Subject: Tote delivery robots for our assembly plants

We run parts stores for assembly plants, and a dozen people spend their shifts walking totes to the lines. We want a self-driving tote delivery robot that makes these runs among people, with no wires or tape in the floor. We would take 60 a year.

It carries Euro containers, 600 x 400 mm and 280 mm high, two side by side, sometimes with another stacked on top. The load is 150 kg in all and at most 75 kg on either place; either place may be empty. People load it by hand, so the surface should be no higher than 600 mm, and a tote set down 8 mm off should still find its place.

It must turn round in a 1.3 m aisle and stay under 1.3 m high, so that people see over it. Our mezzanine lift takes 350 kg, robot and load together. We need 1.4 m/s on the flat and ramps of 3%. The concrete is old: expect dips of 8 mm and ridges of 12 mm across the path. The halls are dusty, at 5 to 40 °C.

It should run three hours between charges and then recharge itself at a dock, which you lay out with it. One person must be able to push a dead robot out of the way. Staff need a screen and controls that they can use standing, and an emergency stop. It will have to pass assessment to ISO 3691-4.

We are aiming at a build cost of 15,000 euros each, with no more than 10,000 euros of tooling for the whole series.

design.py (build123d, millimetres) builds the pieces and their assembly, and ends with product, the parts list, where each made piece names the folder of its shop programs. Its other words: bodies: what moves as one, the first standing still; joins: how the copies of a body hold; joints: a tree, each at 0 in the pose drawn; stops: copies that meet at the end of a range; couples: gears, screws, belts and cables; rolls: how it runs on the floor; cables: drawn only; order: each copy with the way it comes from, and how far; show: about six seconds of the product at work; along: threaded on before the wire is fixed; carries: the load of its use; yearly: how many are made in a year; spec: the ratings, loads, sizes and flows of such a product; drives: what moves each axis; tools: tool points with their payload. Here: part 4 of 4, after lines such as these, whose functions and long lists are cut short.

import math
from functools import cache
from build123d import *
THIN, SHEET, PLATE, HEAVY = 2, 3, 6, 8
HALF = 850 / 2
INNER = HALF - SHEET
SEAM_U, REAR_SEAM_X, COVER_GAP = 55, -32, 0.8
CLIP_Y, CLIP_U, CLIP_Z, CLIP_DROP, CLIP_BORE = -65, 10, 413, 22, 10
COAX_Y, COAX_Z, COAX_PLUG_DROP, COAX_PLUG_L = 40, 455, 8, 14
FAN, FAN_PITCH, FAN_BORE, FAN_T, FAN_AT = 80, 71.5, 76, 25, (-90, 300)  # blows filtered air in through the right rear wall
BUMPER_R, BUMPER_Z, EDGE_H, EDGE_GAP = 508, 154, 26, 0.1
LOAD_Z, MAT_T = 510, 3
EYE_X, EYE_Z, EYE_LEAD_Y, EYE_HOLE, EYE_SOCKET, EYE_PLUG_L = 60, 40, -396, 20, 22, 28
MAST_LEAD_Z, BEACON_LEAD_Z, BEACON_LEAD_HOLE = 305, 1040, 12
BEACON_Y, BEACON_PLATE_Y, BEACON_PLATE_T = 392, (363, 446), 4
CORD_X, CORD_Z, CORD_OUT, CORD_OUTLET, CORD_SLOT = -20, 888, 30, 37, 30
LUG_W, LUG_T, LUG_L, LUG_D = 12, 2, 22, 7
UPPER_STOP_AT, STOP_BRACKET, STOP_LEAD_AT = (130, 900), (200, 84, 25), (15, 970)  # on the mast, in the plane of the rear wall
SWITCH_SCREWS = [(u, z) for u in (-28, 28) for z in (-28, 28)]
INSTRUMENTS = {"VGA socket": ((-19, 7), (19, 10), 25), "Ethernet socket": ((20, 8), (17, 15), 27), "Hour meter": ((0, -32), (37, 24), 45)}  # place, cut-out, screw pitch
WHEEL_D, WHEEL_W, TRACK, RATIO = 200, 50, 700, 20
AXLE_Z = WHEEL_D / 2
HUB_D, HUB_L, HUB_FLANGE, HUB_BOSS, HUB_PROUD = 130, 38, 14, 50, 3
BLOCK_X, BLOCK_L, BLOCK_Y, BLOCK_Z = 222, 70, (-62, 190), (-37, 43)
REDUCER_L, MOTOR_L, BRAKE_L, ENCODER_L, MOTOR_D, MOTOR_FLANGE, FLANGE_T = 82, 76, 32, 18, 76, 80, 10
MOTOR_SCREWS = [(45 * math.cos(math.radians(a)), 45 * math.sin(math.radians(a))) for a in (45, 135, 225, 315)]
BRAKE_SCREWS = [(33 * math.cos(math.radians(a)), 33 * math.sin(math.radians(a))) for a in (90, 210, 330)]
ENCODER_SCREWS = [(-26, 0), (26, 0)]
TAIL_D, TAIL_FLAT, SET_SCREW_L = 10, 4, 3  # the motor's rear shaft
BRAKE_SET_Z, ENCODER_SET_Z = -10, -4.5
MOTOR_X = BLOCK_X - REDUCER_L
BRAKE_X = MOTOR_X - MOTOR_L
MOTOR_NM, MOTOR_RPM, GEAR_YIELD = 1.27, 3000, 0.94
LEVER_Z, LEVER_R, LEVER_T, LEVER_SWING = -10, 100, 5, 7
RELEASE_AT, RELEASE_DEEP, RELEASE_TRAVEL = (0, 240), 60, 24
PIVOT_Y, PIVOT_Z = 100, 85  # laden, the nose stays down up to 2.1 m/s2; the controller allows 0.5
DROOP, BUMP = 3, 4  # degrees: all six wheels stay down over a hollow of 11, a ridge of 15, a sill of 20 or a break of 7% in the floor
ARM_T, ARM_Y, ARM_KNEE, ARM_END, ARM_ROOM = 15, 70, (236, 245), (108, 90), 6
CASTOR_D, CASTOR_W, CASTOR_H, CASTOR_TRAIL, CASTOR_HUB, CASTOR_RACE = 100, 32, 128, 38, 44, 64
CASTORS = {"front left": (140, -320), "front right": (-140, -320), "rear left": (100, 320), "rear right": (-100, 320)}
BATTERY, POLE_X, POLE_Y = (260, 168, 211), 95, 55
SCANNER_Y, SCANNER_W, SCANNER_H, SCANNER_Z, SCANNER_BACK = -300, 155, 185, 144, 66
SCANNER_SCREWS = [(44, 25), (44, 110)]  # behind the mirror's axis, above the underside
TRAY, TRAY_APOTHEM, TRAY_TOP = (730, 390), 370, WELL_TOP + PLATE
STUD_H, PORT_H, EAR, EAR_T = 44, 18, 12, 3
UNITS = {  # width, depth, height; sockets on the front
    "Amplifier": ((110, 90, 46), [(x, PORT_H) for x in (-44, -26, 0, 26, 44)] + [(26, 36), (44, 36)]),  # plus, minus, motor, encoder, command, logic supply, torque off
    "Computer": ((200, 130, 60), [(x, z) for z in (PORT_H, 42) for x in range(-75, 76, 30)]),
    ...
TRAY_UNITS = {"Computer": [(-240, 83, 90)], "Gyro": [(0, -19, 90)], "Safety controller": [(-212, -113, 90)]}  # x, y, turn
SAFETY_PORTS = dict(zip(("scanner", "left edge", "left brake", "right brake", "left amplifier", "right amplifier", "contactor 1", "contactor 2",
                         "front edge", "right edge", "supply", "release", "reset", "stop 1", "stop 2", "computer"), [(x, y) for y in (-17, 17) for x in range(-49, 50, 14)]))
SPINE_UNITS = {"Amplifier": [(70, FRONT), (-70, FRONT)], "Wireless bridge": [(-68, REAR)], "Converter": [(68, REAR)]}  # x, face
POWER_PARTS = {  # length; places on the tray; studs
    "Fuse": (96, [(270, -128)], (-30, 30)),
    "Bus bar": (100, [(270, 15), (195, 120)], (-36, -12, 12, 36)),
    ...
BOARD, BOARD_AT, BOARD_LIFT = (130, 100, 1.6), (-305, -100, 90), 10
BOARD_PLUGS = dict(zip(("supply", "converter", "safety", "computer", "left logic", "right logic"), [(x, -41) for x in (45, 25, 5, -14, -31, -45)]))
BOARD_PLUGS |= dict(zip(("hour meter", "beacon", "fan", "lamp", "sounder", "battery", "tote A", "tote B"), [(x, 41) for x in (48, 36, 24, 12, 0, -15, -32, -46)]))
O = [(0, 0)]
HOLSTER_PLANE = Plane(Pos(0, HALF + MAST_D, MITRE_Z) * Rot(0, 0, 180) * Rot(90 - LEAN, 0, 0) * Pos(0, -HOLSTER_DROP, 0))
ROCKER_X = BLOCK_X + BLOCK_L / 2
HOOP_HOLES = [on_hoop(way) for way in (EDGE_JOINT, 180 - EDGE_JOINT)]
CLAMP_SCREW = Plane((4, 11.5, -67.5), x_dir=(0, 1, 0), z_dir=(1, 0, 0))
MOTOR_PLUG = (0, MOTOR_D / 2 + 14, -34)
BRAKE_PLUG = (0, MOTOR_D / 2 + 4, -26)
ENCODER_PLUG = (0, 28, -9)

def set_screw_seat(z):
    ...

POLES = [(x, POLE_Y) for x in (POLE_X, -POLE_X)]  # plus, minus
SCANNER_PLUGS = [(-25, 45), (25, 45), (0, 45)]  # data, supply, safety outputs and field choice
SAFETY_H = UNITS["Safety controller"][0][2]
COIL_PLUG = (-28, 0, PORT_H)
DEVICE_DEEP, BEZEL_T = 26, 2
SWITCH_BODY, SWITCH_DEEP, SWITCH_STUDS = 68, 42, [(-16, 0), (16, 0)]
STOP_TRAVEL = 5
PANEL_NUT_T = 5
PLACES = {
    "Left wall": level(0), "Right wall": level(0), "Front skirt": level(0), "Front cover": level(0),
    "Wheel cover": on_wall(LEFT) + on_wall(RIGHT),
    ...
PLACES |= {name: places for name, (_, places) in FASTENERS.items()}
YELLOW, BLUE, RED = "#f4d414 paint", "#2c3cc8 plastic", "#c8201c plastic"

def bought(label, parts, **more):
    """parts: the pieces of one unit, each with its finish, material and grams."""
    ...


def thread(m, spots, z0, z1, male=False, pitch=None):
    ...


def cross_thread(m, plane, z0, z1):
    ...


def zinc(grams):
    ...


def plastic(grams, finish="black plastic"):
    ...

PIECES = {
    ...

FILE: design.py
    **bought("tubular cable lug 10 mm2, hole 5.3", {"Cable lug": ("steel", "copper", 5)}),
    **bought("earthing chain with tag", {"Drag chain": zinc(12)}),
    **bought("VGA panel socket", {"VGA socket": zinc(12)}),
    **bought("RJ45 panel socket", {"Ethernet socket": plastic(10)}),
    **bought("hour meter 24 V 0.2 W", {"Hour meter": plastic(30)}),
    **bought("joystick socket M16, 6 poles", {"Joystick socket": plastic(12)}),
    **bought("push button M16, 24 V 1 A", {"Reset button": plastic(10)}),
    **bought("panel nut M16 x 1", {"Socket nut": plastic(1)}),
    **bought("pilot lamp 22, LED 24 V 0.5 W", {"Lamp": plastic(18, "#f0a010 plastic")}),
    **bought("panel nut M22 x 1", {"Lamp nut": plastic(2)}),
    **bought("battery disconnect switch 48 V 275 A, with detent", {"Disconnect body": plastic(170, "grey plastic"), "Disconnect knob": plastic(20, RED)}),
    **bought("emergency stop button 22, latching, head 40", {"Stop barrel": plastic(22), "Stop head": plastic(16, RED)}),
    **bought("legend plate 48 x 56, hole 22", {"Stop legend": plastic(3, "#c8bc60 plastic")}),
    **bought("sealed contact block, two normally closed, 24 V 6 A", {"Stop block": plastic(60)}),
    **bought("Euro container 600 x 400 x 280", {"Tote": (BLUE, "PP", 2700)}, prop=True),
    **bought("carton", {"Carton": ("#6a4a30 paint", "card", 700)}, prop=True),
    **bought("small carton", {"Short carton": ("#6a4a30 paint", "card", 300)}, prop=True),
    **bought("parts bin", {"Bin": ("#585858 plastic", "PP", 900)}, prop=True),
    **bought("pack of parts", {"Pack": ("#d82828 plastic", "PP", 400)}, prop=True),
}
THREADS = {
    "Reducer case": thread(5, MOTOR_SCREWS, -REDUCER_L, FLANGE_T - REDUCER_L),
    "Reducer input": cross_thread(4, CLAMP_SCREW, -5, -15),
    "Motor stator": thread(4, BRAKE_SCREWS, -MOTOR_L, 11 - MOTOR_L),
    "Brake body": thread(3, ENCODER_SCREWS, -BRAKE_L, 7 - BRAKE_L),
    "Brake disc": cross_thread(3, set_screw_seat(BRAKE_SET_Z), 1, -SET_SCREW_L), "Encoder disc": cross_thread(3, set_screw_seat(ENCODER_SET_Z), 1, -SET_SCREW_L),
    "Scanner": [{"male": False, "d": 6, "pitch": 1, "from": [s * SCANNER_W / 2, y, z], "to": [s * (SCANNER_W / 2 - 12), y, z]} for s in (1, -1) for y, z in SCANNER_SCREWS],
    "Standoff": thread(3, O, 0, -6, True) + thread(3, O, BOARD_LIFT, BOARD_LIFT - 7),
    "Antenna": thread(6, O, 0, 13, True),
    "Cord socket": thread(10, O, 0, -6, True, 1),
    "Tote sensor": thread(18, O, 0, 12, True, 1), "Sensor nut": thread(18, O, 0, PANEL_NUT_T, pitch=1),
    "Beacon base": thread(22, O, 0, -15, True, 1),
    "Joystick socket": thread(16, O, 0, -DEVICE_DEEP, True, 1), "Reset button": thread(16, O, 0, -DEVICE_DEEP, True, 1), "Socket nut": thread(16, O, 0, PANEL_NUT_T, pitch=1),
    "Release body": thread(16, O, 0, -RELEASE_DEEP, True, 1),
    "Lamp": thread(22, O, 0, -DEVICE_DEEP, True, 1), "Lamp nut": thread(22, O, 0, PANEL_NUT_T, pitch=1),
    "Disconnect body": thread(4, SWITCH_SCREWS, -SHEET, -SHEET - 10),
    "Stop block": thread(4, SWITCH_SCREWS, -SHEET, -SHEET - 10) + thread(22, O, -SHEET, -SHEET - 10, pitch=1), "Stop barrel": thread(22, O, 0, -12, True, 1),
}
for name, threads in THREADS.items():
    PIECES[name]["threads"] = threads


# What moves, and what holds it together

def copies(name, *numbers):
    return [f"{name}-{k}" for k in numbers or range(1, len(PLACES[name]) + 1)]


def share(name, k):
    """The numbers of the first or the second half of a piece's copies."""
    count = len(PLACES[name]) // 2
    return range(k * count + 1, (k + 1) * count + 1)


def quarter(name, k):
    count = len(PLACES[name]) // 4
    return range(k * count + 1, (k + 1) * count + 1)


def side(k, *names):
    return [copy for name in names for copy in copies(name, *share(name, k))]


def joined(how, first, second):
    return [[a, b, how] for a in first for b in second]


def paired(how, first, second):
    return [[a, b, how] for a, b in zip(first, second)]


def xyz(vector):
    return [round(v, 3) + 0 for v in vector]


def spot(name, k=1, point=(0, 0, 0)):
    return (PLACES[name][k - 1] * Pos(point)).position


def outward(name, k=1):
    return Plane(PLACES[name][k - 1]).z_dir


SIDES = {"left": 1, "right": -1}
X, Y, Z = Vector(1, 0, 0), Vector(0, 1, 0), Vector(0, 0, 1)
WALLS = ["Left wall-1", "Right wall-1"]
bodies, joints, joins, couples, drives, stops = {"frame": ["Base plate-1"]}, [], [], [], [], []

for k, (hand, s) in enumerate(SIDES.items()):
    centre = [s * TRACK / 2, 0, AXLE_Z]
    bodies[f"{hand} carrier"] = side(k, "Carrier block", "Bush", "Castor arm", "Arm bolt", "Rear castor bolt", "Outer ring", "Seal cover", "Shaft seal", "Seal cover screw", "Reducer case", "Reducer screw",
                                     "Motor stator", "Motor screw", "Brake body", "Brake screw", "Encoder case", "Encoder screw")
    bodies[f"{hand} carrier"] += copies("Castor plate", k + 3) + copies("Castor nut", *quarter("Castor nut", k + 2))
    bodies[f"{hand} brake lever"] = side(k, "Brake lever")
    bodies[f"{hand} wheel"] = side(k, "Axle", "Stub key", "Hub key", "Inner ring", "Seal sleeve", "Wheel hub", "Tyre rim", "Tyre", "Wheel bolt", "Hub washer", "Hub screw", "Reducer output")
    bodies[f"{hand} rotor"] = side(k, "Motor rotor", "Reducer input", "Clamp screw", "Brake disc", "Brake set screw", "Encoder disc", "Encoder set screw")
    joints += [
        {"name": f"{hand} suspension", "type": "hinge", "on": "frame", "moves": f"{hand} carrier", "at": [s * ROCKER_X, PIVOT_Y, PIVOT_Z], "axis": [1, 0, 0], "range": [-BUMP, DROOP]},
        {"name": f"{hand} brake lever", "type": "hinge", "on": f"{hand} carrier", "moves": f"{hand} brake lever", "at": [s * (BRAKE_X + LEVER_Z), 0, AXLE_Z], "axis": [0, -s, 0], "range": [0, LEVER_SWING]},
        {"name": f"{hand} wheel", "type": "hinge", "on": f"{hand} carrier", "moves": f"{hand} wheel", "at": centre, "axis": [1, 0, 0]},
        {"name": f"{hand} rotor", "type": "hinge", "on": f"{hand} carrier", "moves": f"{hand} rotor", "at": [s * MOTOR_X, 0, AXLE_Z], "axis": [1, 0, 0]},
    ]
    stops += [{"joint": f"{hand} suspension", "at": at, "between": [f"Carrier block-{k + 1}", f"Stop pad-{n}"]} for at, n in zip((DROOP, -BUMP), share("Stop pad", k))]
    couples.append({"follows": f"{hand} brake lever", "drive": "brake release", "ratio": LEVER_SWING / RELEASE_TRAVEL, "cable": True})
    couples.append({"follows": f"{hand} rotor", "drive": f"{hand} wheel", "ratio": RATIO, "between": side(k, "Reducer input", "Reducer output"), "unit": True})
    rated = round(MOTOR_NM * RATIO * GEAR_YIELD)
    drives.append({"joint": f"{hand} wheel", "by": side(k, "Motor stator", "Motor rotor"), "rated": rated, "peak": 2 * rated, "speed": MOTOR_RPM * 6 / RATIO, "brake": True})
    joins += joined("press", side(k, "Carrier block"), side(k, "Bush")) + joined("press", side(k, "Axle"), side(k, "Inner ring"))
    joins += joined("clamp", side(k, "Reducer input"), side(k, "Motor rotor"))
    joins += joined("press", side(k, "Seal cover"), side(k, "Shaft seal")) + joined("press", side(k, "Wheel bulkhead"), side(k, "Pivot sleeve"))

for n, (name, base) in enumerate(zip(CASTORS, ("frame", "frame", "left carrier", "right carrier")), 1):
    bodies[f"{name} fork"] = copies("Castor fork", n)
    bodies[f"{name} castor"] = copies("Castor wheel", n) + copies("Castor tread", n)
    joints += [{"name": f"{name} swivel", "type": "hinge", "on": base, "moves": f"{name} fork", "at": xyz(spot("Castor plate", n)), "axis": [0, 0, 1]},
               {"name": f"{name} castor", "type": "hinge", "on": f"{name} fork", "moves": f"{name} castor", "at": xyz(spot("Castor wheel", n)), "axis": [1, 0, 0]}]

bodies |= {"stop head": ["Stop head-1"], "upper stop head": ["Stop head-2"], "disconnect knob": ["Disconnect knob-1"], "fan rotor": ["Fan rotor-1"], "release handle": ["Release handle-1"]}
joints += [
    {"name": "stop button", "type": "slide", "on": "frame", "moves": "stop head", "at": xyz(spot("Stop head")), "axis": [0, -1, 0], "range": [0, STOP_TRAVEL], "holds_by": ["Stop barrel-1", "Stop head-1"]},
    {"name": "upper stop button", "type": "slide", "on": "frame", "moves": "upper stop head", "at": xyz(spot("Stop head", 2)), "axis": [0, -1, 0], "range": [0, STOP_TRAVEL], "holds_by": ["Stop barrel-2", "Stop head-2"]},
    {"name": "disconnect", "type": "hinge", "on": "frame", "moves": "disconnect knob", "at": xyz(spot("Disconnect knob")), "axis": [0, 1, 0], "range": [0, 90], "holds_by": ["Disconnect body-1", "Disconnect knob-1"]},
    {"name": "fan", "type": "hinge", "on": "frame", "moves": "fan rotor", "at": xyz(spot("Fan rotor")), "axis": xyz(outward("Fan rotor"))},
    {"name": "brake release", "type": "slide", "on": "frame", "moves": "release handle", "at": xyz(spot("Release handle")), "axis": xyz(outward("Release handle")), "range": [0, RELEASE_TRAVEL],
     "holds_by": ["Release body-1", "Release handle-1"]},
]
stops += [{"joint": name, "at": at, "between": [f"Stop head-{n}", f"Stop barrel-{n}"]} for n, name in enumerate(("stop button", "upper stop button"), 1) for at in (0, STOP_TRAVEL)]
stops += [{"joint": "brake release", "at": at, "between": ["Release handle-1", "Release body-1"]} for at in (0, RELEASE_TRAVEL)]

# The frame and the mast are TIG welded, in fillets and stitches, before they are coated
# Every screw that has no lock nut is set in medium-strength thread locker, save those in plastic
joins += joined("weld", ["Base plate-1"], copies("Cross bulkhead") + copies("Wheel bulkhead") + copies("Pivot cheek") + copies("Mudguard") + copies("Battery stop") + WALLS)
joins += joined("weld", ["Cross bulkhead-2"], copies("Pivot cheek")) + paired("weld", 2 * copies("Mudguard"), copies("Wheel bulkhead") + WALLS)
joins += joined("weld", copies("Cross bulkhead"), copies("Wheel bulkhead") + ["Top rim-1"]) + paired("weld", copies("Cross bulkhead"), ["Front shelf-1", "Rear shelf-1"])
joins += joined("weld", WALLS, ["Front shelf-1", "Rear shelf-1", "Front skirt-1", "Top rim-1", "Bumper hoop-1"]) + joined("weld", ["Front skirt-1"], ["Front shelf-1", "Bumper hoop-1"])
joins += joined("weld", WALLS[:1], WALLS[1:] + ["Mast doubler-1"]) + paired("weld", WALLS, copies("Cover strip")) + joined("weld", ["Top rim-1"], copies("Deck boss"))
joins += joined("weld", copies("Mast rib"), ["Rear shelf-1", "Top rim-1", "Mast doubler-1"]) + paired("weld", WALLS, copies("Mast rib"))
joins += joined("weld", ["Mast-1"], ["Beacon plate-1", "Stop bracket-1", "Holster-1", *copies("Holster gusset"), *copies("Mast sleeve")]) + joined("weld", ["Holster-1"], ["Holster foot-1", *copies("Holster gusset")])
WALL_NUTS = [[n for n, at in enumerate(PLACES["Panel nut"], 1) if s * (at.position.X - REAR_SEAM_X) > 0] for s in SIDES.values()]
joins += [[wall, nut, "press"] for k, wall in enumerate(WALLS) for nut in side(k, "Wheel cover nut") + copies("Panel nut", *WALL_NUTS[k])]
joins += joined("glue", ["Deck-1"], ["Left mat-1", "Right mat-1"]) + [["Deck seal-1", "Top rim-1", "glue"]]
joins += joined("glue", ["Base plate-1"], copies("Stop pad"))
joins += paired("glue", copies("Battery strap", 1, 1, 2, 2), copies("Battery pad"))
joins += joined("snap", ["Tray-1"], copies("Drive grommet")) + paired("snap", WALLS + WALLS[:1], copies("Wall grommet"))
joins += paired("snap", [*WALLS, "Mast-1", "Mast-1"], copies("Small grommet")) + paired("snap", 2 * ["Top rim-1"] + 2 * ["Deck-1"], copies("Deck grommet"))
joins += joined("glue", ["Beacon lens-1"], ["Beacon base-1", "Beacon cap-1"])  # the beacon is sold as one sealed unit
joins += paired("press", ["Beacon base-1", *copies("Tote sensor"), *copies("Antenna")], ["Beacon plug-1", *copies("Sensor plug"), *copies("Antenna plug")])  # each is pushed in and kept by its coupling ring
joins += joined("rests", copies("Battery"), ["Base plate-1"])  # between their stops, with the straps' pads pressing on them
joins += joined("rests", ["Terminal-1"], ["Holster-1", "Holster foot-1"])
joins += paired("rests", copies("Tote"), ["Right mat-1", "Left mat-1", "Tote-1"])
joins += paired("rests", [*copies("Carton"), "Short carton-1", "Bin-1", "Pack-1"], ["Tote-1", "Tote-2", "Tote-3", "Tote-3", "Carton-2"])


# Order of assembly

def put(names, *moves):
    """One step; the moves lead from its place outward."""
    names = [names] if isinstance(names, str) else names
    if len(moves) == 1:
        return [{"put": names, "from": xyz(moves[0].normalized()), "travel": round(moves[0].length, 1)}]
    return [{"put": names, "path": [xyz(move) for move in moves]}] if moves else [{"put": names}]


def fit(name, travel, numbers=None, beyond=()):
    """Steps that bring copies in along their own axes; `beyond` leads on out of the body."""
    ways = {}
    for k in numbers or range(1, len(PLACES[name]) + 1):
        ways.setdefault(tuple(xyz(outward(name, k))), []).append(f"{name}-{k}")
    return [step for way, names in ways.items() for step in put(names, Vector(way) * travel, *beyond)]


def group(name, steps, *moves):
    return [{"group": name, "steps": steps}, *put(f"@{name}", *moves)]


def drive_unit(k, hand, out):
    def on(travel, *names):
        return put(side(k, *names), out * travel)

    def screws(name, travel):
        return fit(name, travel, share(name, k))

    axle = put(side(k, "Axle")) + [step for n, travel in zip(share("Inner ring", k), (-50, 100)) for step in put([f"Inner ring-{n}", f"Outer ring-{n}"], out * travel)]
    return [*put(side(k, "Carrier block")), *screws("Bush", 30), *group(f"{hand} axle", axle, out * 110), *screws("Stub key", 25),
            *on(-40, "Reducer case", "Reducer output", "Reducer input"), *screws("Reducer screw", 30),
            *on(90, "Seal cover"), *screws("Seal cover screw", 30), *on(80, "Shaft seal"), *on(90, "Seal sleeve"), *screws("Hub key", 25),
            *on(-40, "Motor stator", "Motor rotor"), *screws("Motor screw", 20), *screws("Clamp screw", 60),
            *on(-60, "Brake disc"), *screws("Brake set screw", 50), *on(-60, "Brake body", "Brake lever"), *screws("Brake screw", 50),
            *on(-30, "Encoder case", "Encoder disc"), *screws("Encoder screw", 20), *screws("Encoder set screw", 50)]


def wheel(k, out):
    return put(side(k, "Wheel hub")) + put(side(k, "Tyre rim", "Tyre"), out * 60) + fit("Wheel bolt", 50, share("Wheel bolt", k))


def shimmed_sleeve(k):
    return put(side(k, "Pivot sleeve")) + fit("Pivot shim", 20, [k + 1])


def castor(n):
    return [f"Castor {part}-{n}" for part in ("plate", "fork", "wheel", "tread")]


def castor_arm(k, s):
    """Goes back through the bulkhead's window with its castor end raised, and is then laid flat."""
    return put(side(k, "Castor arm"), Z * ARM_T, Y * -150, UP)[0] | {"turn": {"at": [s * (BLOCK_X + BLOCK_L), 0, CASTOR_H + ARM_T], "axis": [0, s, 0], "angle": 30}}


def contact_fittings(k, screws):
    return fit(screws, 60) + fit("Bar washer", 30, share("Bar washer", k)) + fit("Bar nut", 30, share("Bar nut", k)) + fit("Contact sleeve", 40, [k + 1]) + fit("Charge stud", 70, [k + 1])


def lug_fittings(n, travel=20, beyond=()):
    return [step for name in ("Cable lug", "Lug washer", "Lug nut") for step in fit(name, travel, [n], beyond)]


def padded_strap(k):
    return put(f"Battery strap-{k + 1}") + fit("Battery pad", 20, share("Battery pad", k))


def wall_with_nuts(k):
    return put(WALLS[k]) + fit("Wheel cover nut", 10, share("Wheel cover nut", k)) + fit("Panel nut", 10, WALL_NUTS[k])


UP, DOWN = Z * 520, Z * -220
order = [
    *put("Base plate-1"), *put(copies("Cross bulkhead") + copies("Battery stop"), Z * 40), *put(copies("Wheel bulkhead") + copies("Pivot cheek"), UP), *put(copies("Mudguard"), UP),
    *put("Front shelf-1", Y * -40), *put("Rear shelf-1", Y * 40),
    *group("left wall", wall_with_nuts(0), X * 480), *group("right wall", wall_with_nuts(1), X * -420), *put("Front skirt-1", Y * -200),
    *put(copies("Cover strip") + ["Mast doubler-1"], UP), *put(copies("Mast rib"), UP), *put("Top rim-1", Z * 60), *put(copies("Deck boss"), Z * 30),
    *put("Bumper hoop-1", UP),  # the rolled bar is drawn tight round the corners, and its joint welded last
    *put(["Front rail-1", *copies("Rear rail")], UP), *fit("Rail screw", 20),
    {"put": ["Front edge-1", *copies("Rear edge")], "in_place": "threaded"},  # the edges bend, and their feet are worked into the rails from one end
    *[step for n in (1, 2) for step in put(castor(n), DOWN)], *fit("Castor bolt", 30, beyond=(Y * 40, UP)), *fit("Castor nut", 12, share("Castor nut", 0)),
    *group("return contact", [*put("Return block-1"), *put("Contact bar-2", Z * -20), *contact_fittings(1, "Return bar screw")], DOWN), *fit("Return block screw", 20), *lug_fittings(2),
    *put("Drag chain-1", DOWN), *fit("Chain screw", 20), *put(copies("Stop pad"), UP),
    *[step for k, (hand, s) in enumerate(SIDES.items()) for step in group(f"{hand} pivot sleeve", shimmed_sleeve(k), X * -s * 30, UP)],
    *[step for k, (hand, s) in enumerate(SIDES.items()) for step in group(f"{hand} drive", drive_unit(k, hand, X * s), Z * 95, X * -s * 48, UP)],
    *[step for k, s in enumerate(SIDES.values()) for step in put(side(k, "Pivot pin"), X * -s * 115, UP)], *fit("Pin screw", 20),
    *put(copies("Slot cover"), UP), *fit("Slot cover screw", 20),
    *[castor_arm(k, s) for k, s in enumerate(SIDES.values())], *fit("Arm bolt", 40),
    *[step for n in (3, 4) for step in put(castor(n), DOWN)], *fit("Rear castor bolt", 35), *fit("Castor nut", 12, share("Castor nut", 1)),
    *[step for k, (hand, s) in enumerate(SIDES.items()) for step in group(f"{hand} wheel", wheel(k, X * s), X * s * (HUB_L + 2), DOWN)],
    *fit("Hub washer", 30), *fit("Hub screw", 40),
    *put("Scanner bracket-1", UP), *fit("Bracket screw", 20), *put(["Scanner-1", "Scanner window-1"], Z * 40, Y * -300), *fit("Scanner screw", 20),
    *group("tray", [*put("Tray-1"), *put(copies("Drive grommet"), Z * 20), *fit("Standoff", 20), *put("Stop board-1", Z * 20), *fit("Board screw", 20),
                    *put([copy for name in TRAY_UNITS | POWER_PARTS for copy in copies(name)], Z * 80), *put("Spine-1", Z * 60), *fit("Spine screw", 20),
                    *[step for name in SPINE_UNITS for step in fit(name, 60)], *fit("Unit screw", 70)], UP),
    *fit("Tray screw", 70),
    *put(["Fan frame-1", "Fan rotor-1"], outward("Fan frame") * -50, UP), *fit("Fan filter", 20), *fit("Fan screw", 45), *fit("Fan nut", 20), *put("Sounder-1", Y * -10, UP), *fit("Sounder screw", 30),
    *put(["Disconnect body-1", "Disconnect knob-1"], Y * -80, UP), *put("Stop block-1", Y * -60, UP), *fit("Switch screw", 20, range(1, 9)), *fit("Stop legend", 20, [1]), *put(["Stop barrel-1", "Stop head-1"], Y * 30),
    *put(["Release body-1", "Release handle-1"], outward("Release body") * 70), *fit("Socket nut", 62, [3]),
    *fit("Lamp", 40), *fit("Lamp nut", 70, [1], [UP]), *fit("Wall grommet", 15), *fit("Small grommet", 15, (1, 2)), *fit("Deck grommet", 15, (1, 2)),
    *fit("Cable clip", 65, beyond=[UP]), *fit("Clip screw", 25), *fit("Clip nut", 65, beyond=[UP]),
    *group("service panel", [*put("Service panel-1"), *[step for name in (*INSTRUMENTS, "Joystick socket", "Reset button") for step in fit(name, 40)], *fit("Instrument screw", 15), *fit("Socket nut", 30, (1, 2))],
           outward("Service panel") * 60),
    *fit("Panel screw", 20, share("Panel screw", 0)),
    *group("contacts", [*put("Contact block-1"), *put(["Contact bar-1", "Warning plate-1"], Y * 40), *fit("Plate screw", 30), *contact_fittings(0, "Charge bar screw")], Y * 100),
    *fit("Block screw", 70, beyond=[UP]), *lug_fittings(1, 60, [UP]),

    *put("Front cover-1", Y * -200), *fit("Cover screw", 20),
    *[step for k, s in enumerate(SIDES.values()) for step in put(side(k, "Wheel cover"), X * s, Z * 135, X * s * 100)], *fit("Wheel cover screw", 12),
    *put(copies("Battery"), UP), *[step for k in (0, 1) for step in group(f"strap {k + 1}", padded_strap(k), UP)], *fit("Strap screw", 20),
    *put("Deck seal-1", Z * 40),
    *group("deck", [*put("Deck-1"), *put(["Left mat-1", "Right mat-1"], Z * 20), *put(copies("Antenna mount"), Z * -30), *fit("Mount screw", 25), *fit("Deck grommet", 15, (3, 4)),
                    *group("left guide", [*put("Left guide-1"), *put("Tag-1", outward("Tag", 1) * 20), *fit("Tag screw", 20, (1, 2))], Z * 60),
                    *group("right guide", [*put("Right guide-1"), *put("Tag-2", outward("Tag", 2) * 20), *fit("Tag screw", 20, (3, 4))], Z * 60),
                    *put(copies("Front guide") + ["Divider-1"], Z * 60), *fit("Guide washer", 20), *fit("Guide bolt", 70), *fit("Guide nut", 20), *fit("Divider screw", 40)], Z * 100),
    *fit("Deck screw", 30),
    *group("sensor box", [*put("Sensor box-1"), *put(copies("Tote sensor"), Y * -16, Z * -80), *fit("Sensor nut", 20), *fit("Sensor plug", 20)], Z * 100),
    *fit("Box screw", 20), *put(copies("Antenna"), Z * -20), *fit("Antenna plug", 10),
    *group("mast", [*put("Mast-1"), *fit("Mast sleeve", 50), *put("Beacon plate-1", Z * 20), *put("Holster-1", outward("Holster") * 30), *put("Holster foot-1", outward("Holster foot") * -30),
                    *put("Holster gusset-1", X * 60), *put("Holster gusset-2", X * -60), *put("Stop bracket-1", Y * -40),
                    *put("Stop block-2", Y * -60), *fit("Switch screw", 20, range(9, 13)), *fit("Stop legend", 20, [2]), *put(["Stop barrel-2", "Stop head-2"], Y * 30),
                    *put(["Beacon base-1", "Beacon lens-1", "Beacon cap-1"], Z * 50),
                    *fit("Small grommet", 15, (3, 4)), *fit("Lamp nut", 40, [2]), *put("Beacon plug-1", Z * -20)], Y * 150),
    *fit("Mast screw", 70), *fit("Cable cover", 70), *fit("Panel screw", 20, share("Panel screw", 1)),
    *put(["Terminal-1", "Screen-1"], HOLSTER_PLANE.y_dir * 200), *fit("Cord socket", 20),
    {"put": ["Cord-1"], "in_place": "threaded"},  # the cord comes fast to the terminal, and is laid into the holster's slot
    *put(copies("Tote", 1, 2), Z * 100), *put(copies("Carton"), Z * 300), *put("Pack-1", Z * 60), *put("Tote-3", Z * 60), *put(["Short carton-1", "Bin-1"], Z * 300),
]


# Electrics
#
# Rail        Source                                              Volts  Current
# Battery     two blocks in series, 60 A fuse, disconnect          24    46 A at rated torque, 86 A for seconds; 10 mm2
# Drives      plus bus, through two contactors in series           24    20 A rated and 40 A peak an amplifier, 6 mm2; the resistor bridges contactor 1 and precharges
# Charge      tail bar, ideal diode, battery side of the switch    24    40 A, also into a flat battery; the bar is dead off the dock; back through the bar under the tail
# Control     plus bus, 10 A fuse beside it, stop board            24    6 A, 1.5 mm2
# Safety      stop board, 5 A fuse                                 24    1.8 A with brakes and contactors, 0.75 mm2
# Amplifiers  stop board, 2 A fuse                                 24    0.5 A for their logic and the encoders, which count on through every stop
# Signals     stop board, 2 A fuse                                 24    0.35 A, with the board's 5 V regulator
# Computer    stop board, 5 A fuse, converter                      12    3.5 A, with the radio, the terminal and the gyro; cut off under 21 V
# Scanner     converter, second output                             24    0.9 A
#
# Load or input          Driver or input                                       Cable
# Motors                 their amplifiers                                      3 x 2.5 mm2 through the drive grommets
# Encoders               their amplifiers' feedback sockets, 5 V               14 cores with U V W, screened, beside the motor cables
# Brakes                 safety controller, an output each, 0.5 A              2 x 0.5 mm2 through the drive grommets
# Contactors             safety controller, an output and a feedback each      4 x 0.34 mm2: coil and mirror contact
# Torque off             safety controller, two channels an amplifier          6 x 0.25 mm2, with the encoder's echo
# Stop buttons           safety controller, two channels with test pulses      2 x 0.34 mm2 for each contact; 4 x 0.34 mm2 on to the upper button, in series
# Scanner's outputs      safety controller, two channels; it picks the field   8 x 0.25 mm2
# Safety edges           safety controller, 8k2 inputs                         2 x 0.34 mm2 through the hoop and the wall grommets
# Reset, brake release   safety controller inputs                              2 x 0.25 mm2
# Tote sensors           stop board inputs                                     3 x 0.25 mm2, plugged at the sensors
# Dock, thermistor       stop board inputs; the computer tells the charger     2 x 0.25 mm2 to the diode's contact and to the battery's case
# Fan                    stop board, 24 V                                      2 x 0.25 mm2
# Beacon, lamp, sounder  stop board outputs, as is the hour meter              2 x 0.25 mm2; the beacon's runs up the mast
# Amplifiers, board      computer, serial lines                                screened pairs
# Scanner, gyro, radio   computer                                              data cables; two coaxial leads, plugged at the antennas
# Terminal               computer                                              8 cores up the mast, then the coiled cord
# Service sockets        computer                                              VGA, Ethernet and joystick leads
#
# Either stop button, an edge, the release handle or a person in the scanner's field takes the torque off, opens both contactors and drops the brakes; the computer has no part in it.
# At 1.57 m/s the field reaches 1.2 m: 0.24 m of delay, 0.5 m of braking laden, and a margin. Where the scanner doesn't see, backing is held to 0.05 m/s and turning on the spot to 0.3 m/s.
# With an edge still pressed, the joystick creeps away from it at 0.05 m/s while the reset button is held. Without power, the release handle frees both wheels.
# Neither pole is tied to the frame; the chain earths it against static charge

_ = None  # in a route, a coordinate _ stays as it was, and a coordinate ... is the next one given
PLUS, MINUS, SIGNAL, MOTOR = "red rubber", "black rubber", "grey rubber", "#e06a10 rubber"


def lead(d, finish, *route, rides="frame", pulls="frame", bend=3.3):
    """A cable along the corners of its route, which are rounded to `bend` diameters; `rides` carries its first end and `pulls` its last."""
    axes = [list(values) for values in zip(*route)]
    for values in axes:
        for k, value in enumerate(values):
            values[k] = values[k - 1] if value is _ else next(ahead for ahead in values[k:] if ahead not in (_, ...))
    corners = [Vector(*corner) for corner in zip(*axes)]
    ways = [(b - a).normalized() for a, b in zip(corners, corners[1:])]
    through = [[rides, xyz(corners[0]), xyz(ways[0])]]
    for corner, before, after in zip(corners[1:], ways, ways[1:]):
        reach = bend * d * math.tan(math.radians(before.get_angle(after)) / 2)
        through += [["frame", xyz(corner - before * reach), xyz(before)], ["frame", xyz(corner + after * reach), xyz(after)]]
    return {"d": d, "finish": finish, "through": through + [[pulls, xyz(corners[-1]), xyz(ways[-1])]]}


def port(name, socket, k=1):
    x, z = UNITS[name][1][socket]
    return spot(name, k, (x, UNITS[name][0][1] / 2 + 6, z))


def behind_spine(name, socket, height):
    at = port(name, socket)
    return (at.X, at.Y, height), at


def safe(name):
    return spot("Safety controller", 1, (*SAFETY_PORTS[name], SAFETY_H + 6))


def on_scanner(socket):
    return spot("Scanner", 1, (*SCANNER_PLUGS[socket], SCANNER_H + 12))


def stud(name, number, k=1):
    return spot(name, k, (0, POWER_PARTS[name][2][number], STUD_H))


def pole(k, number):
    return spot("Battery", k, (*POLES[number], BATTERY[2] + 10))


def plug(name, pin=0):
    x, y = BOARD_PLUGS[name]
    return spot("Stop board", 1, (x + pin, y, BOARD[2] + 7))


def lug(k):
    return spot("Cable lug", k, (LUG_L, 0, LUG_D / 2))


def behind(name, run, k=1, deep=DEVICE_DEEP, u=0):
    """Up to the back of a device in a wall."""
    return spot(name, k, (u, 0, -deep - run)), spot(name, k, (u, 0, -deep))


def through_clip(k, s):
    return [spot("Cable clip", k, (s * u, -CLIP_DROP, CLIP_BORE / 2 + 3)) for u in (-22, 22)]


def from_antenna(s):
    """Through the side wall and down into its clip."""
    return spot("Antenna plug", 1 if s > 0 else 2, (0, 0, COAX_PLUG_L)), (_, COAX_Y, _), (_, _, COAX_Z), (s * 400, _, _), (_, _, CLIP_Z - CLIP_DROP), (s * (INNER - CLIP_BORE / 2 - 3), 0, _)


def to_edge(k, shift):
    """From the side bay, through the wall and the hoop, to a safety edge."""
    s = (1, -1)[k - 1]
    bay, wall = [spot("Wall grommet", k, (s * shift, 1, out)) for out in (-42, 4)]
    return bay, wall, HOOP_HOLES[k - 1].from_local_coords((0, s * shift, 0)) + Z * BUMPER_Z


def to_tote_sensor(k):
    """Hangs in a loop under the rim, so that the deck lifts 200 with the plugs still in."""
    tail = spot("Sensor plug", k, (0, 0, EYE_PLUG_L))
    return (tail.X, -300, 445), (_, _, 345), (_, ..., _), tail


def from_motor(k):
    """This and the next two leads bow round the brake's lever and cable, with slack for the rocker, and rise through the grommet."""
    s = (1, -1)[k - 1]
    return spot("Motor stator", k, MOTOR_PLUG), (_, _, 168), (s * 112, -30, 202), (s * 104, -26, 232), (..., ..., 268), port("Amplifier", 2, k)


def from_encoder(k):
    s = (1, -1)[k - 1]
    return spot("Encoder case", k, ENCODER_PLUG), (_, _, 150), (s * 20, -25, 185), (s * 70 - 9, -17, 280), (_, _, 322), (..., ..., 355), port("Amplifier", 3, k)


def from_brake(k):
    s = (1, -1)[k - 1]
    return spot("Brake body", k, BRAKE_PLUG), (_, _, 155), (s * 38, -38, 185), (s * 60, -38, 240), (s * 70 + 1, -22, 280)


def lever_eye(k):
    return spot("Brake lever", k, (0, LEVER_R, LEVER_Z + LEVER_T / 2))


STUD_Z = TRAY_TOP + STUD_H
THERMISTOR = spot("Battery", 1, (-BATTERY[0] / 2, POLE_Y, 180))
SHEATH = lead(5, MINUS, spot("Release body", 1, (0, 0, -RELEASE_DEEP)), (-190, 190, _), (_, 60, ...), (-130, ..., _), lever_eye(2), rides="release handle", pulls="right brake lever", bend=14)
WIRE = {"d": 1.5, "finish": "steel", "through": [*SHEATH["through"][:-1], ["left brake lever", xyz(lever_eye(1)), [1, 0, 0]]]}  # runs in the sheath, and on to the far lever

# Only the batteries' own leads lie over them, so each lifts out once the deck and its strap are off
# The lugs and rubber boots of leads that end on a pole or stud, the plugs of the others and the cable ties are left undrawn
cables = [
    # Batteries, fuses, disconnect and charging
    lead(7, PLUS, pole(1, 0), (_, _, STUD_Z), (225, _, _), stud("Fuse", 0)),
    lead(7, MINUS, pole(1, 1), (-170, _, _), (_, ..., _), pole(2, 0)),
    lead(7, MINUS, pole(2, 1), (_, _, STUD_Z), stud("Bus bar", 0, 2)),
    lead(7, PLUS, stud("Fuse", 1), (_, -45, _), (_, _, 425), (_, 290, _), (..., _, _), behind("Disconnect body", 0, deep=SWITCH_DEEP, u=-16)[1]),
    lead(7, PLUS, stud("Bus bar", 2), (224, _, _), (_, _, 425), (_, 280, _), (..., _, _), behind("Disconnect body", 0, deep=SWITCH_DEEP, u=16)[1]),
    lead(7, PLUS, stud("Charge diode", 1), (_, 165, _), (280, _, _), (_, 235, _), (_, _, 280), (..., _, _), (_, ..., _), lug(1)),
    lead(7, PLUS, stud("Charge diode", 0), stud("Fuse", 1)),
    lead(7, MINUS, stud("Bus bar", 3, 2), (_, 235, _), (..., _, _), (_, _, ...), lug(2)),
    lead(5, PLUS, stud("Bus bar", 1), stud("Control fuse", 0)),
    lead(3, PLUS, plug("supply", 2), (_, _, 395), (_, 0, _), (_, _, 370), (..., _, _), (_, ..., _), stud("Control fuse", 1)),
    lead(3, MINUS, plug("supply", -2), (_, _, 400), (-225, _, _), (_, _, 375), (_, 5, _), (175, _, _), (_, ..., _), (_, _, ...), stud("Bus bar", 1, 2)),
    # Drives
    lead(7, PLUS, stud("Bus bar", 3), stud("Contactor", 0, 2)),
    lead(7, PLUS, stud("Contactor", 1, 2), (_, _, 380), (_, ..., _), (..., _, _), stud("Contactor", 0)),
    lead(5, PLUS, stud("Precharge resistor", 0), stud("Contactor", 0)),
    lead(5, PLUS, stud("Precharge resistor", 1), stud("Contactor", 1)),
    lead(5, PLUS, stud("Contactor", 1), (_, 35, _), (160, _, _), (_, _, 315), (_, ..., _), (..., _, _), port("Amplifier", 0)),
    lead(5, PLUS, stud("Contactor", 1), (165, _, _), (_, -45, _), (..., _, _), (_, ..., _), port("Amplifier", 0, 2)),
    lead(5, MINUS, stud("Bus bar", 1, 2), (_, _, 375), (_, -45, _), (_, _, 340), (..., _, _), (_, ..., _), port("Amplifier", 1)),
    lead(5, MINUS, stud("Bus bar", 2, 2), (_, _, 385), (_, -45, _), (..., _, _), (_, _, 350), (_, ..., _), port("Amplifier", 1, 2)),
    lead(9, MOTOR, *from_motor(1), rides="left carrier"),
    lead(9, MOTOR, *from_motor(2), rides="right carrier"),
    lead(5, SIGNAL, *from_encoder(1), rides="left carrier"),
    lead(5, SIGNAL, *from_encoder(2), rides="right carrier"),
    lead(3, SIGNAL, plug("left logic"), (_, _, 380), (_, -100, _), (-240, _, _), (_, ..., _), (_, _, 340), (..., _, _), port("Amplifier", 5)),
    lead(3, SIGNAL, plug("right logic"), (_, _, 350), (_, -185, _), (-175, _, _), (_, ..., _), (..., _, _), port("Amplifier", 5, 2)),
    lead(4, SIGNAL, port("Computer", 3), (-345, _, _), (_, _, 370), (_, -40, _), (..., _, _), (_, _, 335), (_, ..., _), port("Amplifier", 4)),
    lead(4, SIGNAL, port("Computer", 1), (-330, _, _), (_, ..., _), (_, _, 370), (-145, _, _), (_, _, 340), (..., _, _), port("Amplifier", 4, 2)),
    # Stop circuit and brakes
    lead(4, SIGNAL, plug("safety"), (_, _, 390), (_, ..., _), (..., _, _), safe("supply")),
    lead(3, SIGNAL, safe("stop 1"), (_, _, ...), (_, 360, _), (..., _, _), behind("Stop block", 0, deep=SWITCH_DEEP, u=-16)[1]),
    lead(3, SIGNAL, safe("stop 2"), (_, _, 390), (-200, _, _), (_, 365, _), (_, _, ...), (..., _, _), behind("Stop block", 0, deep=SWITCH_DEEP, u=16)[1]),
    lead(4, SIGNAL, spot("Stop block", 1, (0, 0, 8 - SWITCH_DEEP)), (_, 366, _), (_, _, 292), (-22, _, _), (0, 405, MAST_LEAD_Z - 4.3), (_, HALF + 24.5, _), (_, _, 900), (-STOP_LEAD_AT[0], _, 945), (_, _, STOP_LEAD_AT[1]),
         (_, 366, _), (..., _, _), (_, _, ...), spot("Stop block", 2, (0, 0, 8 - SWITCH_DEEP))),
    lead(5, SIGNAL, safe("scanner"), (_, _, 400), (_, -290, _), (_, _, 360), (..., _, _), (_, ..., _), on_scanner(2)),
    lead(3, SIGNAL, safe("front edge"), (_, _, 395), (..., _, _), (_, -25, _), (_, _, 310), (_, ..., _), *to_edge(2, -2.5)),
    lead(3, SIGNAL, safe("left edge"), (_, _, 430), (_, -30, _), (-135, _, _), (_, _, 360), (..., _, _), (_, ..., _), *to_edge(1, 0)),
    lead(3, SIGNAL, safe("right edge"), (_, _, 385), (-260, _, _), (_, 60, _), (..., _, _), (_, _, 315), (_, ..., _), *to_edge(2, 2.5)),
    lead(3, SIGNAL, safe("reset"), (_, _, 385), (-205, _, _), (_, 240, _), (_, _, ...), (..., _, _), *behind("Reset button", 30)),
    lead(3, SIGNAL, safe("release"), (_, _, 385), (-200, _, _), (_, ..., _), (_, _, 260), (..., _, _), *behind("Release body", 14, deep=RELEASE_DEEP, u=5.5)),
    lead(4, SIGNAL, safe("contactor 1"), (_, _, 405), (_, -40, _), (140, _, _), (_, _, ...), (_, ..., _), spot("Contactor", 1, COIL_PLUG)),
    lead(4, SIGNAL, safe("contactor 2"), (_, _, 390), (-165, _, _), (_, _, 360), (_, 30, _), (220, _, _), (_, _, ...), (_, ..., _), spot("Contactor", 2, COIL_PLUG)),
    lead(4, SIGNAL, safe("left amplifier"), (_, _, 390), (-160, _, _), (_, _, 345), (_, ..., _), (..., _, _), port("Amplifier", 6)),
    lead(4, SIGNAL, safe("right amplifier"), (_, _, 415), (_, ..., _), (_, _, 355), (..., _, _), port("Amplifier", 6, 2)),
    lead(4, SIGNAL, *from_brake(1), (_, _, 330), (155, _, _), (_, 10, _), (_, _, 425), (_, -40, _), (..., _, _), (_, ..., _), safe("left brake"), rides="left carrier"),
    lead(4, SIGNAL, *from_brake(2), (_, _, 330), (-155, _, _), (_, -75, _), (_, _, 420), (..., _, _), (_, ..., _), safe("right brake"), rides="right carrier"),
    lead(4, SIGNAL, safe("computer"), (_, _, 410), (_, ..., _), (-325, _, _), (_, _, ...), port("Computer", 11)),
    SHEATH, WIRE,
    # Computer
    lead(4, SIGNAL, plug("converter"), (_, _, 410), (-165, _, _), (_, _, ...), (_, ..., _), *behind_spine("Converter", 1, 335)),
    lead(4, SIGNAL, port("Computer", 2), (-335, _, _), (_, _, 400), (-160, _, _), (_, _, ...), (_, ..., _), *behind_spine("Converter", 0, 345)),
    lead(4, SIGNAL, *behind_spine("Converter", 2, 380)[::-1], (150, _, _), (_, -10, _), (180, _, _), (_, ..., _), (..., _, _), on_scanner(1)),
    lead(5, SIGNAL, port("Computer", 7), (-335, _, _), (_, -35, _), (-190, _, _), (_, _, 395), (_, ..., _), (_, _, 360), (..., _, _), on_scanner(0)),
    lead(4, SIGNAL, plug("computer"), (_, _, 380), (-235, _, _), (_, ..., _), (-325, _, _), (_, _, ...), port("Computer", 6)),
    lead(4, SIGNAL, port("Computer", 0), (-325, _, _), (_, ..., _), (_, _, 370), (-65, _, _), (_, _, ...), port("Gyro", 0)),
    lead(5, SIGNAL, port("Computer", 8), (-330, _, _), (_, _, 395), (-165, _, _), (_, _, ...), (_, ..., _), *behind_spine("Wireless bridge", 1, 360), bend=3.1),
    lead(4, MINUS, *from_antenna(1), (_, -115, _), (185, _, _), (_, ..., _), (_, _, ...), (5, 25, 355), *behind_spine("Wireless bridge", 2, 355)),
    lead(4, MINUS, *from_antenna(-1), (_, -115, _), (_, _, 340), (_, ..., _), (-340, _, _), (_, _, ...), *behind_spine("Wireless bridge", 0, 370)),
    lead(5, SIGNAL, port("Computer", 5), (-340, _, _), (_, _, 375), (_, 205, _), (_, _, 340), (-185, _, _), (_, 245, _), (..., _, _), (_, _, ...), (-3, HALF + 18, MAST_LEAD_Z), (_, _, 480), (CORD_X, HALF + 12, 600), (_, _, CORD_Z), spot("Cord socket", 1, (0, 0, -6))),
    lead(5, SIGNAL, port("Computer", 10), (-335, _, _), (_, 190, _), (-170, _, _), (_, 245, _), (..., _, _), (_, ..., _), *behind("VGA socket", 30)),
    lead(5, SIGNAL, port("Computer", 9), (-345, _, _), (_, 200, _), (-180, _, _), (_, 255, _), (..., _, _), (_, ..., _), *behind("Ethernet socket", 30)),
    lead(4, SIGNAL, port("Computer", 4), (-335, _, _), (_, _, 375), (-285, _, _), (_, 235, _), (_, _, ...), (..., _, _), *behind("Joystick socket", 30)),
    # Signals and sensors
    lead(4, SIGNAL, plug("beacon"), (_, _, 375), (_, 215, _), (_, _, 340), (-195, _, _), (_, 275, _), (..., _, _), (_, _, ...), (3, HALF + 18, MAST_LEAD_Z), (_, _, 900), (0, _, 960), (_, _, BEACON_LEAD_Z), (_, BEACON_Y + 22, _)),
    lead(3, SIGNAL, plug("lamp"), (_, _, 360), (-315, _, _), (_, 190, _), (-275, _, _), (_, ..., _), (..., _, _), *through_clip(4, 1), (-190, 300, 420), *behind("Lamp", 30)),
    lead(3, SIGNAL, plug("sounder"), (_, _, ...), (_, -155, _), (-180, _, _), (_, ..., _), spot("Sounder", 1, (-36, 0, 5.5))),
    lead(3, SIGNAL, plug("hour meter"), (_, _, 355), (_, -15, _), (-315, _, _), (_, 190, _), (-180, _, _), (_, 255, _), (..., _, _), (_, ..., _), *through_clip(3, -1), (235, 305, 385), *behind("Hour meter", 16)),
    lead(3, SIGNAL, plug("fan"), (_, _, 380), (_, 215, _), (..., _, _), (_, ..., _), spot("Fan frame", 1, (0, FAN / 2, 12))),
    lead(3, SIGNAL, plug("tote A"), (_, _, 385), (_, -155, _), (-185, _, _), (_, -235, _), (_, _, ...), (..., _, _), *to_tote_sensor(2)),
    lead(3, SIGNAL, plug("tote B"), (_, _, 350), (_, -190, _), (-185, _, _), (_, -240, _), (_, _, ...), (..., _, _), *to_tote_sensor(1)),
    lead(3, SIGNAL, plug("battery", 4), (_, _, 355), (-320, _, _), (_, -30, _), (295, _, _), (_, ..., _), (_, _, ...), spot("Charge diode", 1, COIL_PLUG)),
    lead(3, SIGNAL, plug("battery", -4), (_, _, 345), (-320, _, _), (_, -210, _), (-285, _, _), (_, _, ...), (_, ..., _), THERMISTOR),
]

product = {
    "name": "Autonomous tote delivery robot",
    "yearly": 60,
    "pieces": PIECES,
    "bodies": bodies,
    "joins": joins,
    "joints": joints,
    "stops": stops,
    "couples": couples,
    "drives": drives,
    "tools": [{"on": "Deck-1", "at": [0, 0, LOAD_Z], "payload_kg": 150}],
    "carries": [{"on": ["Left mat-1", "Right mat-1"], "newtons": 1470}],
    "rolls": {"along": [0, -1, 0],
              "wheels": [[f"{hand} wheel", f"Tyre-{n}"] for n, hand in enumerate(SIDES, 1)] + [[f"{name} castor", f"Castor tread-{n}"] for n, name in enumerate(CASTORS, 1)]},
    "cables": cables,
    "order": order,
    "show": [{"move": {"roll": 1300, "fan": 3200}, "light": True, "seconds": 2.6},
             {"move": {"roll": 1200, "fan": 4000, **{f"{name} swivel": 180 for name in CASTORS}}, "seconds": 0.8},
             {"move": {"roll": 0, "fan": 6000}, "seconds": 2},
             {"move": {"stop button": STOP_TRAVEL}, "seconds": 0.4},
             {"move": {"brake release": RELEASE_TRAVEL}, "seconds": 0.4}],
    "spec": {"size": [2 * BUMPER_R, None, None], "grams": 165000, "volts": 24, "watts": 1100},
}
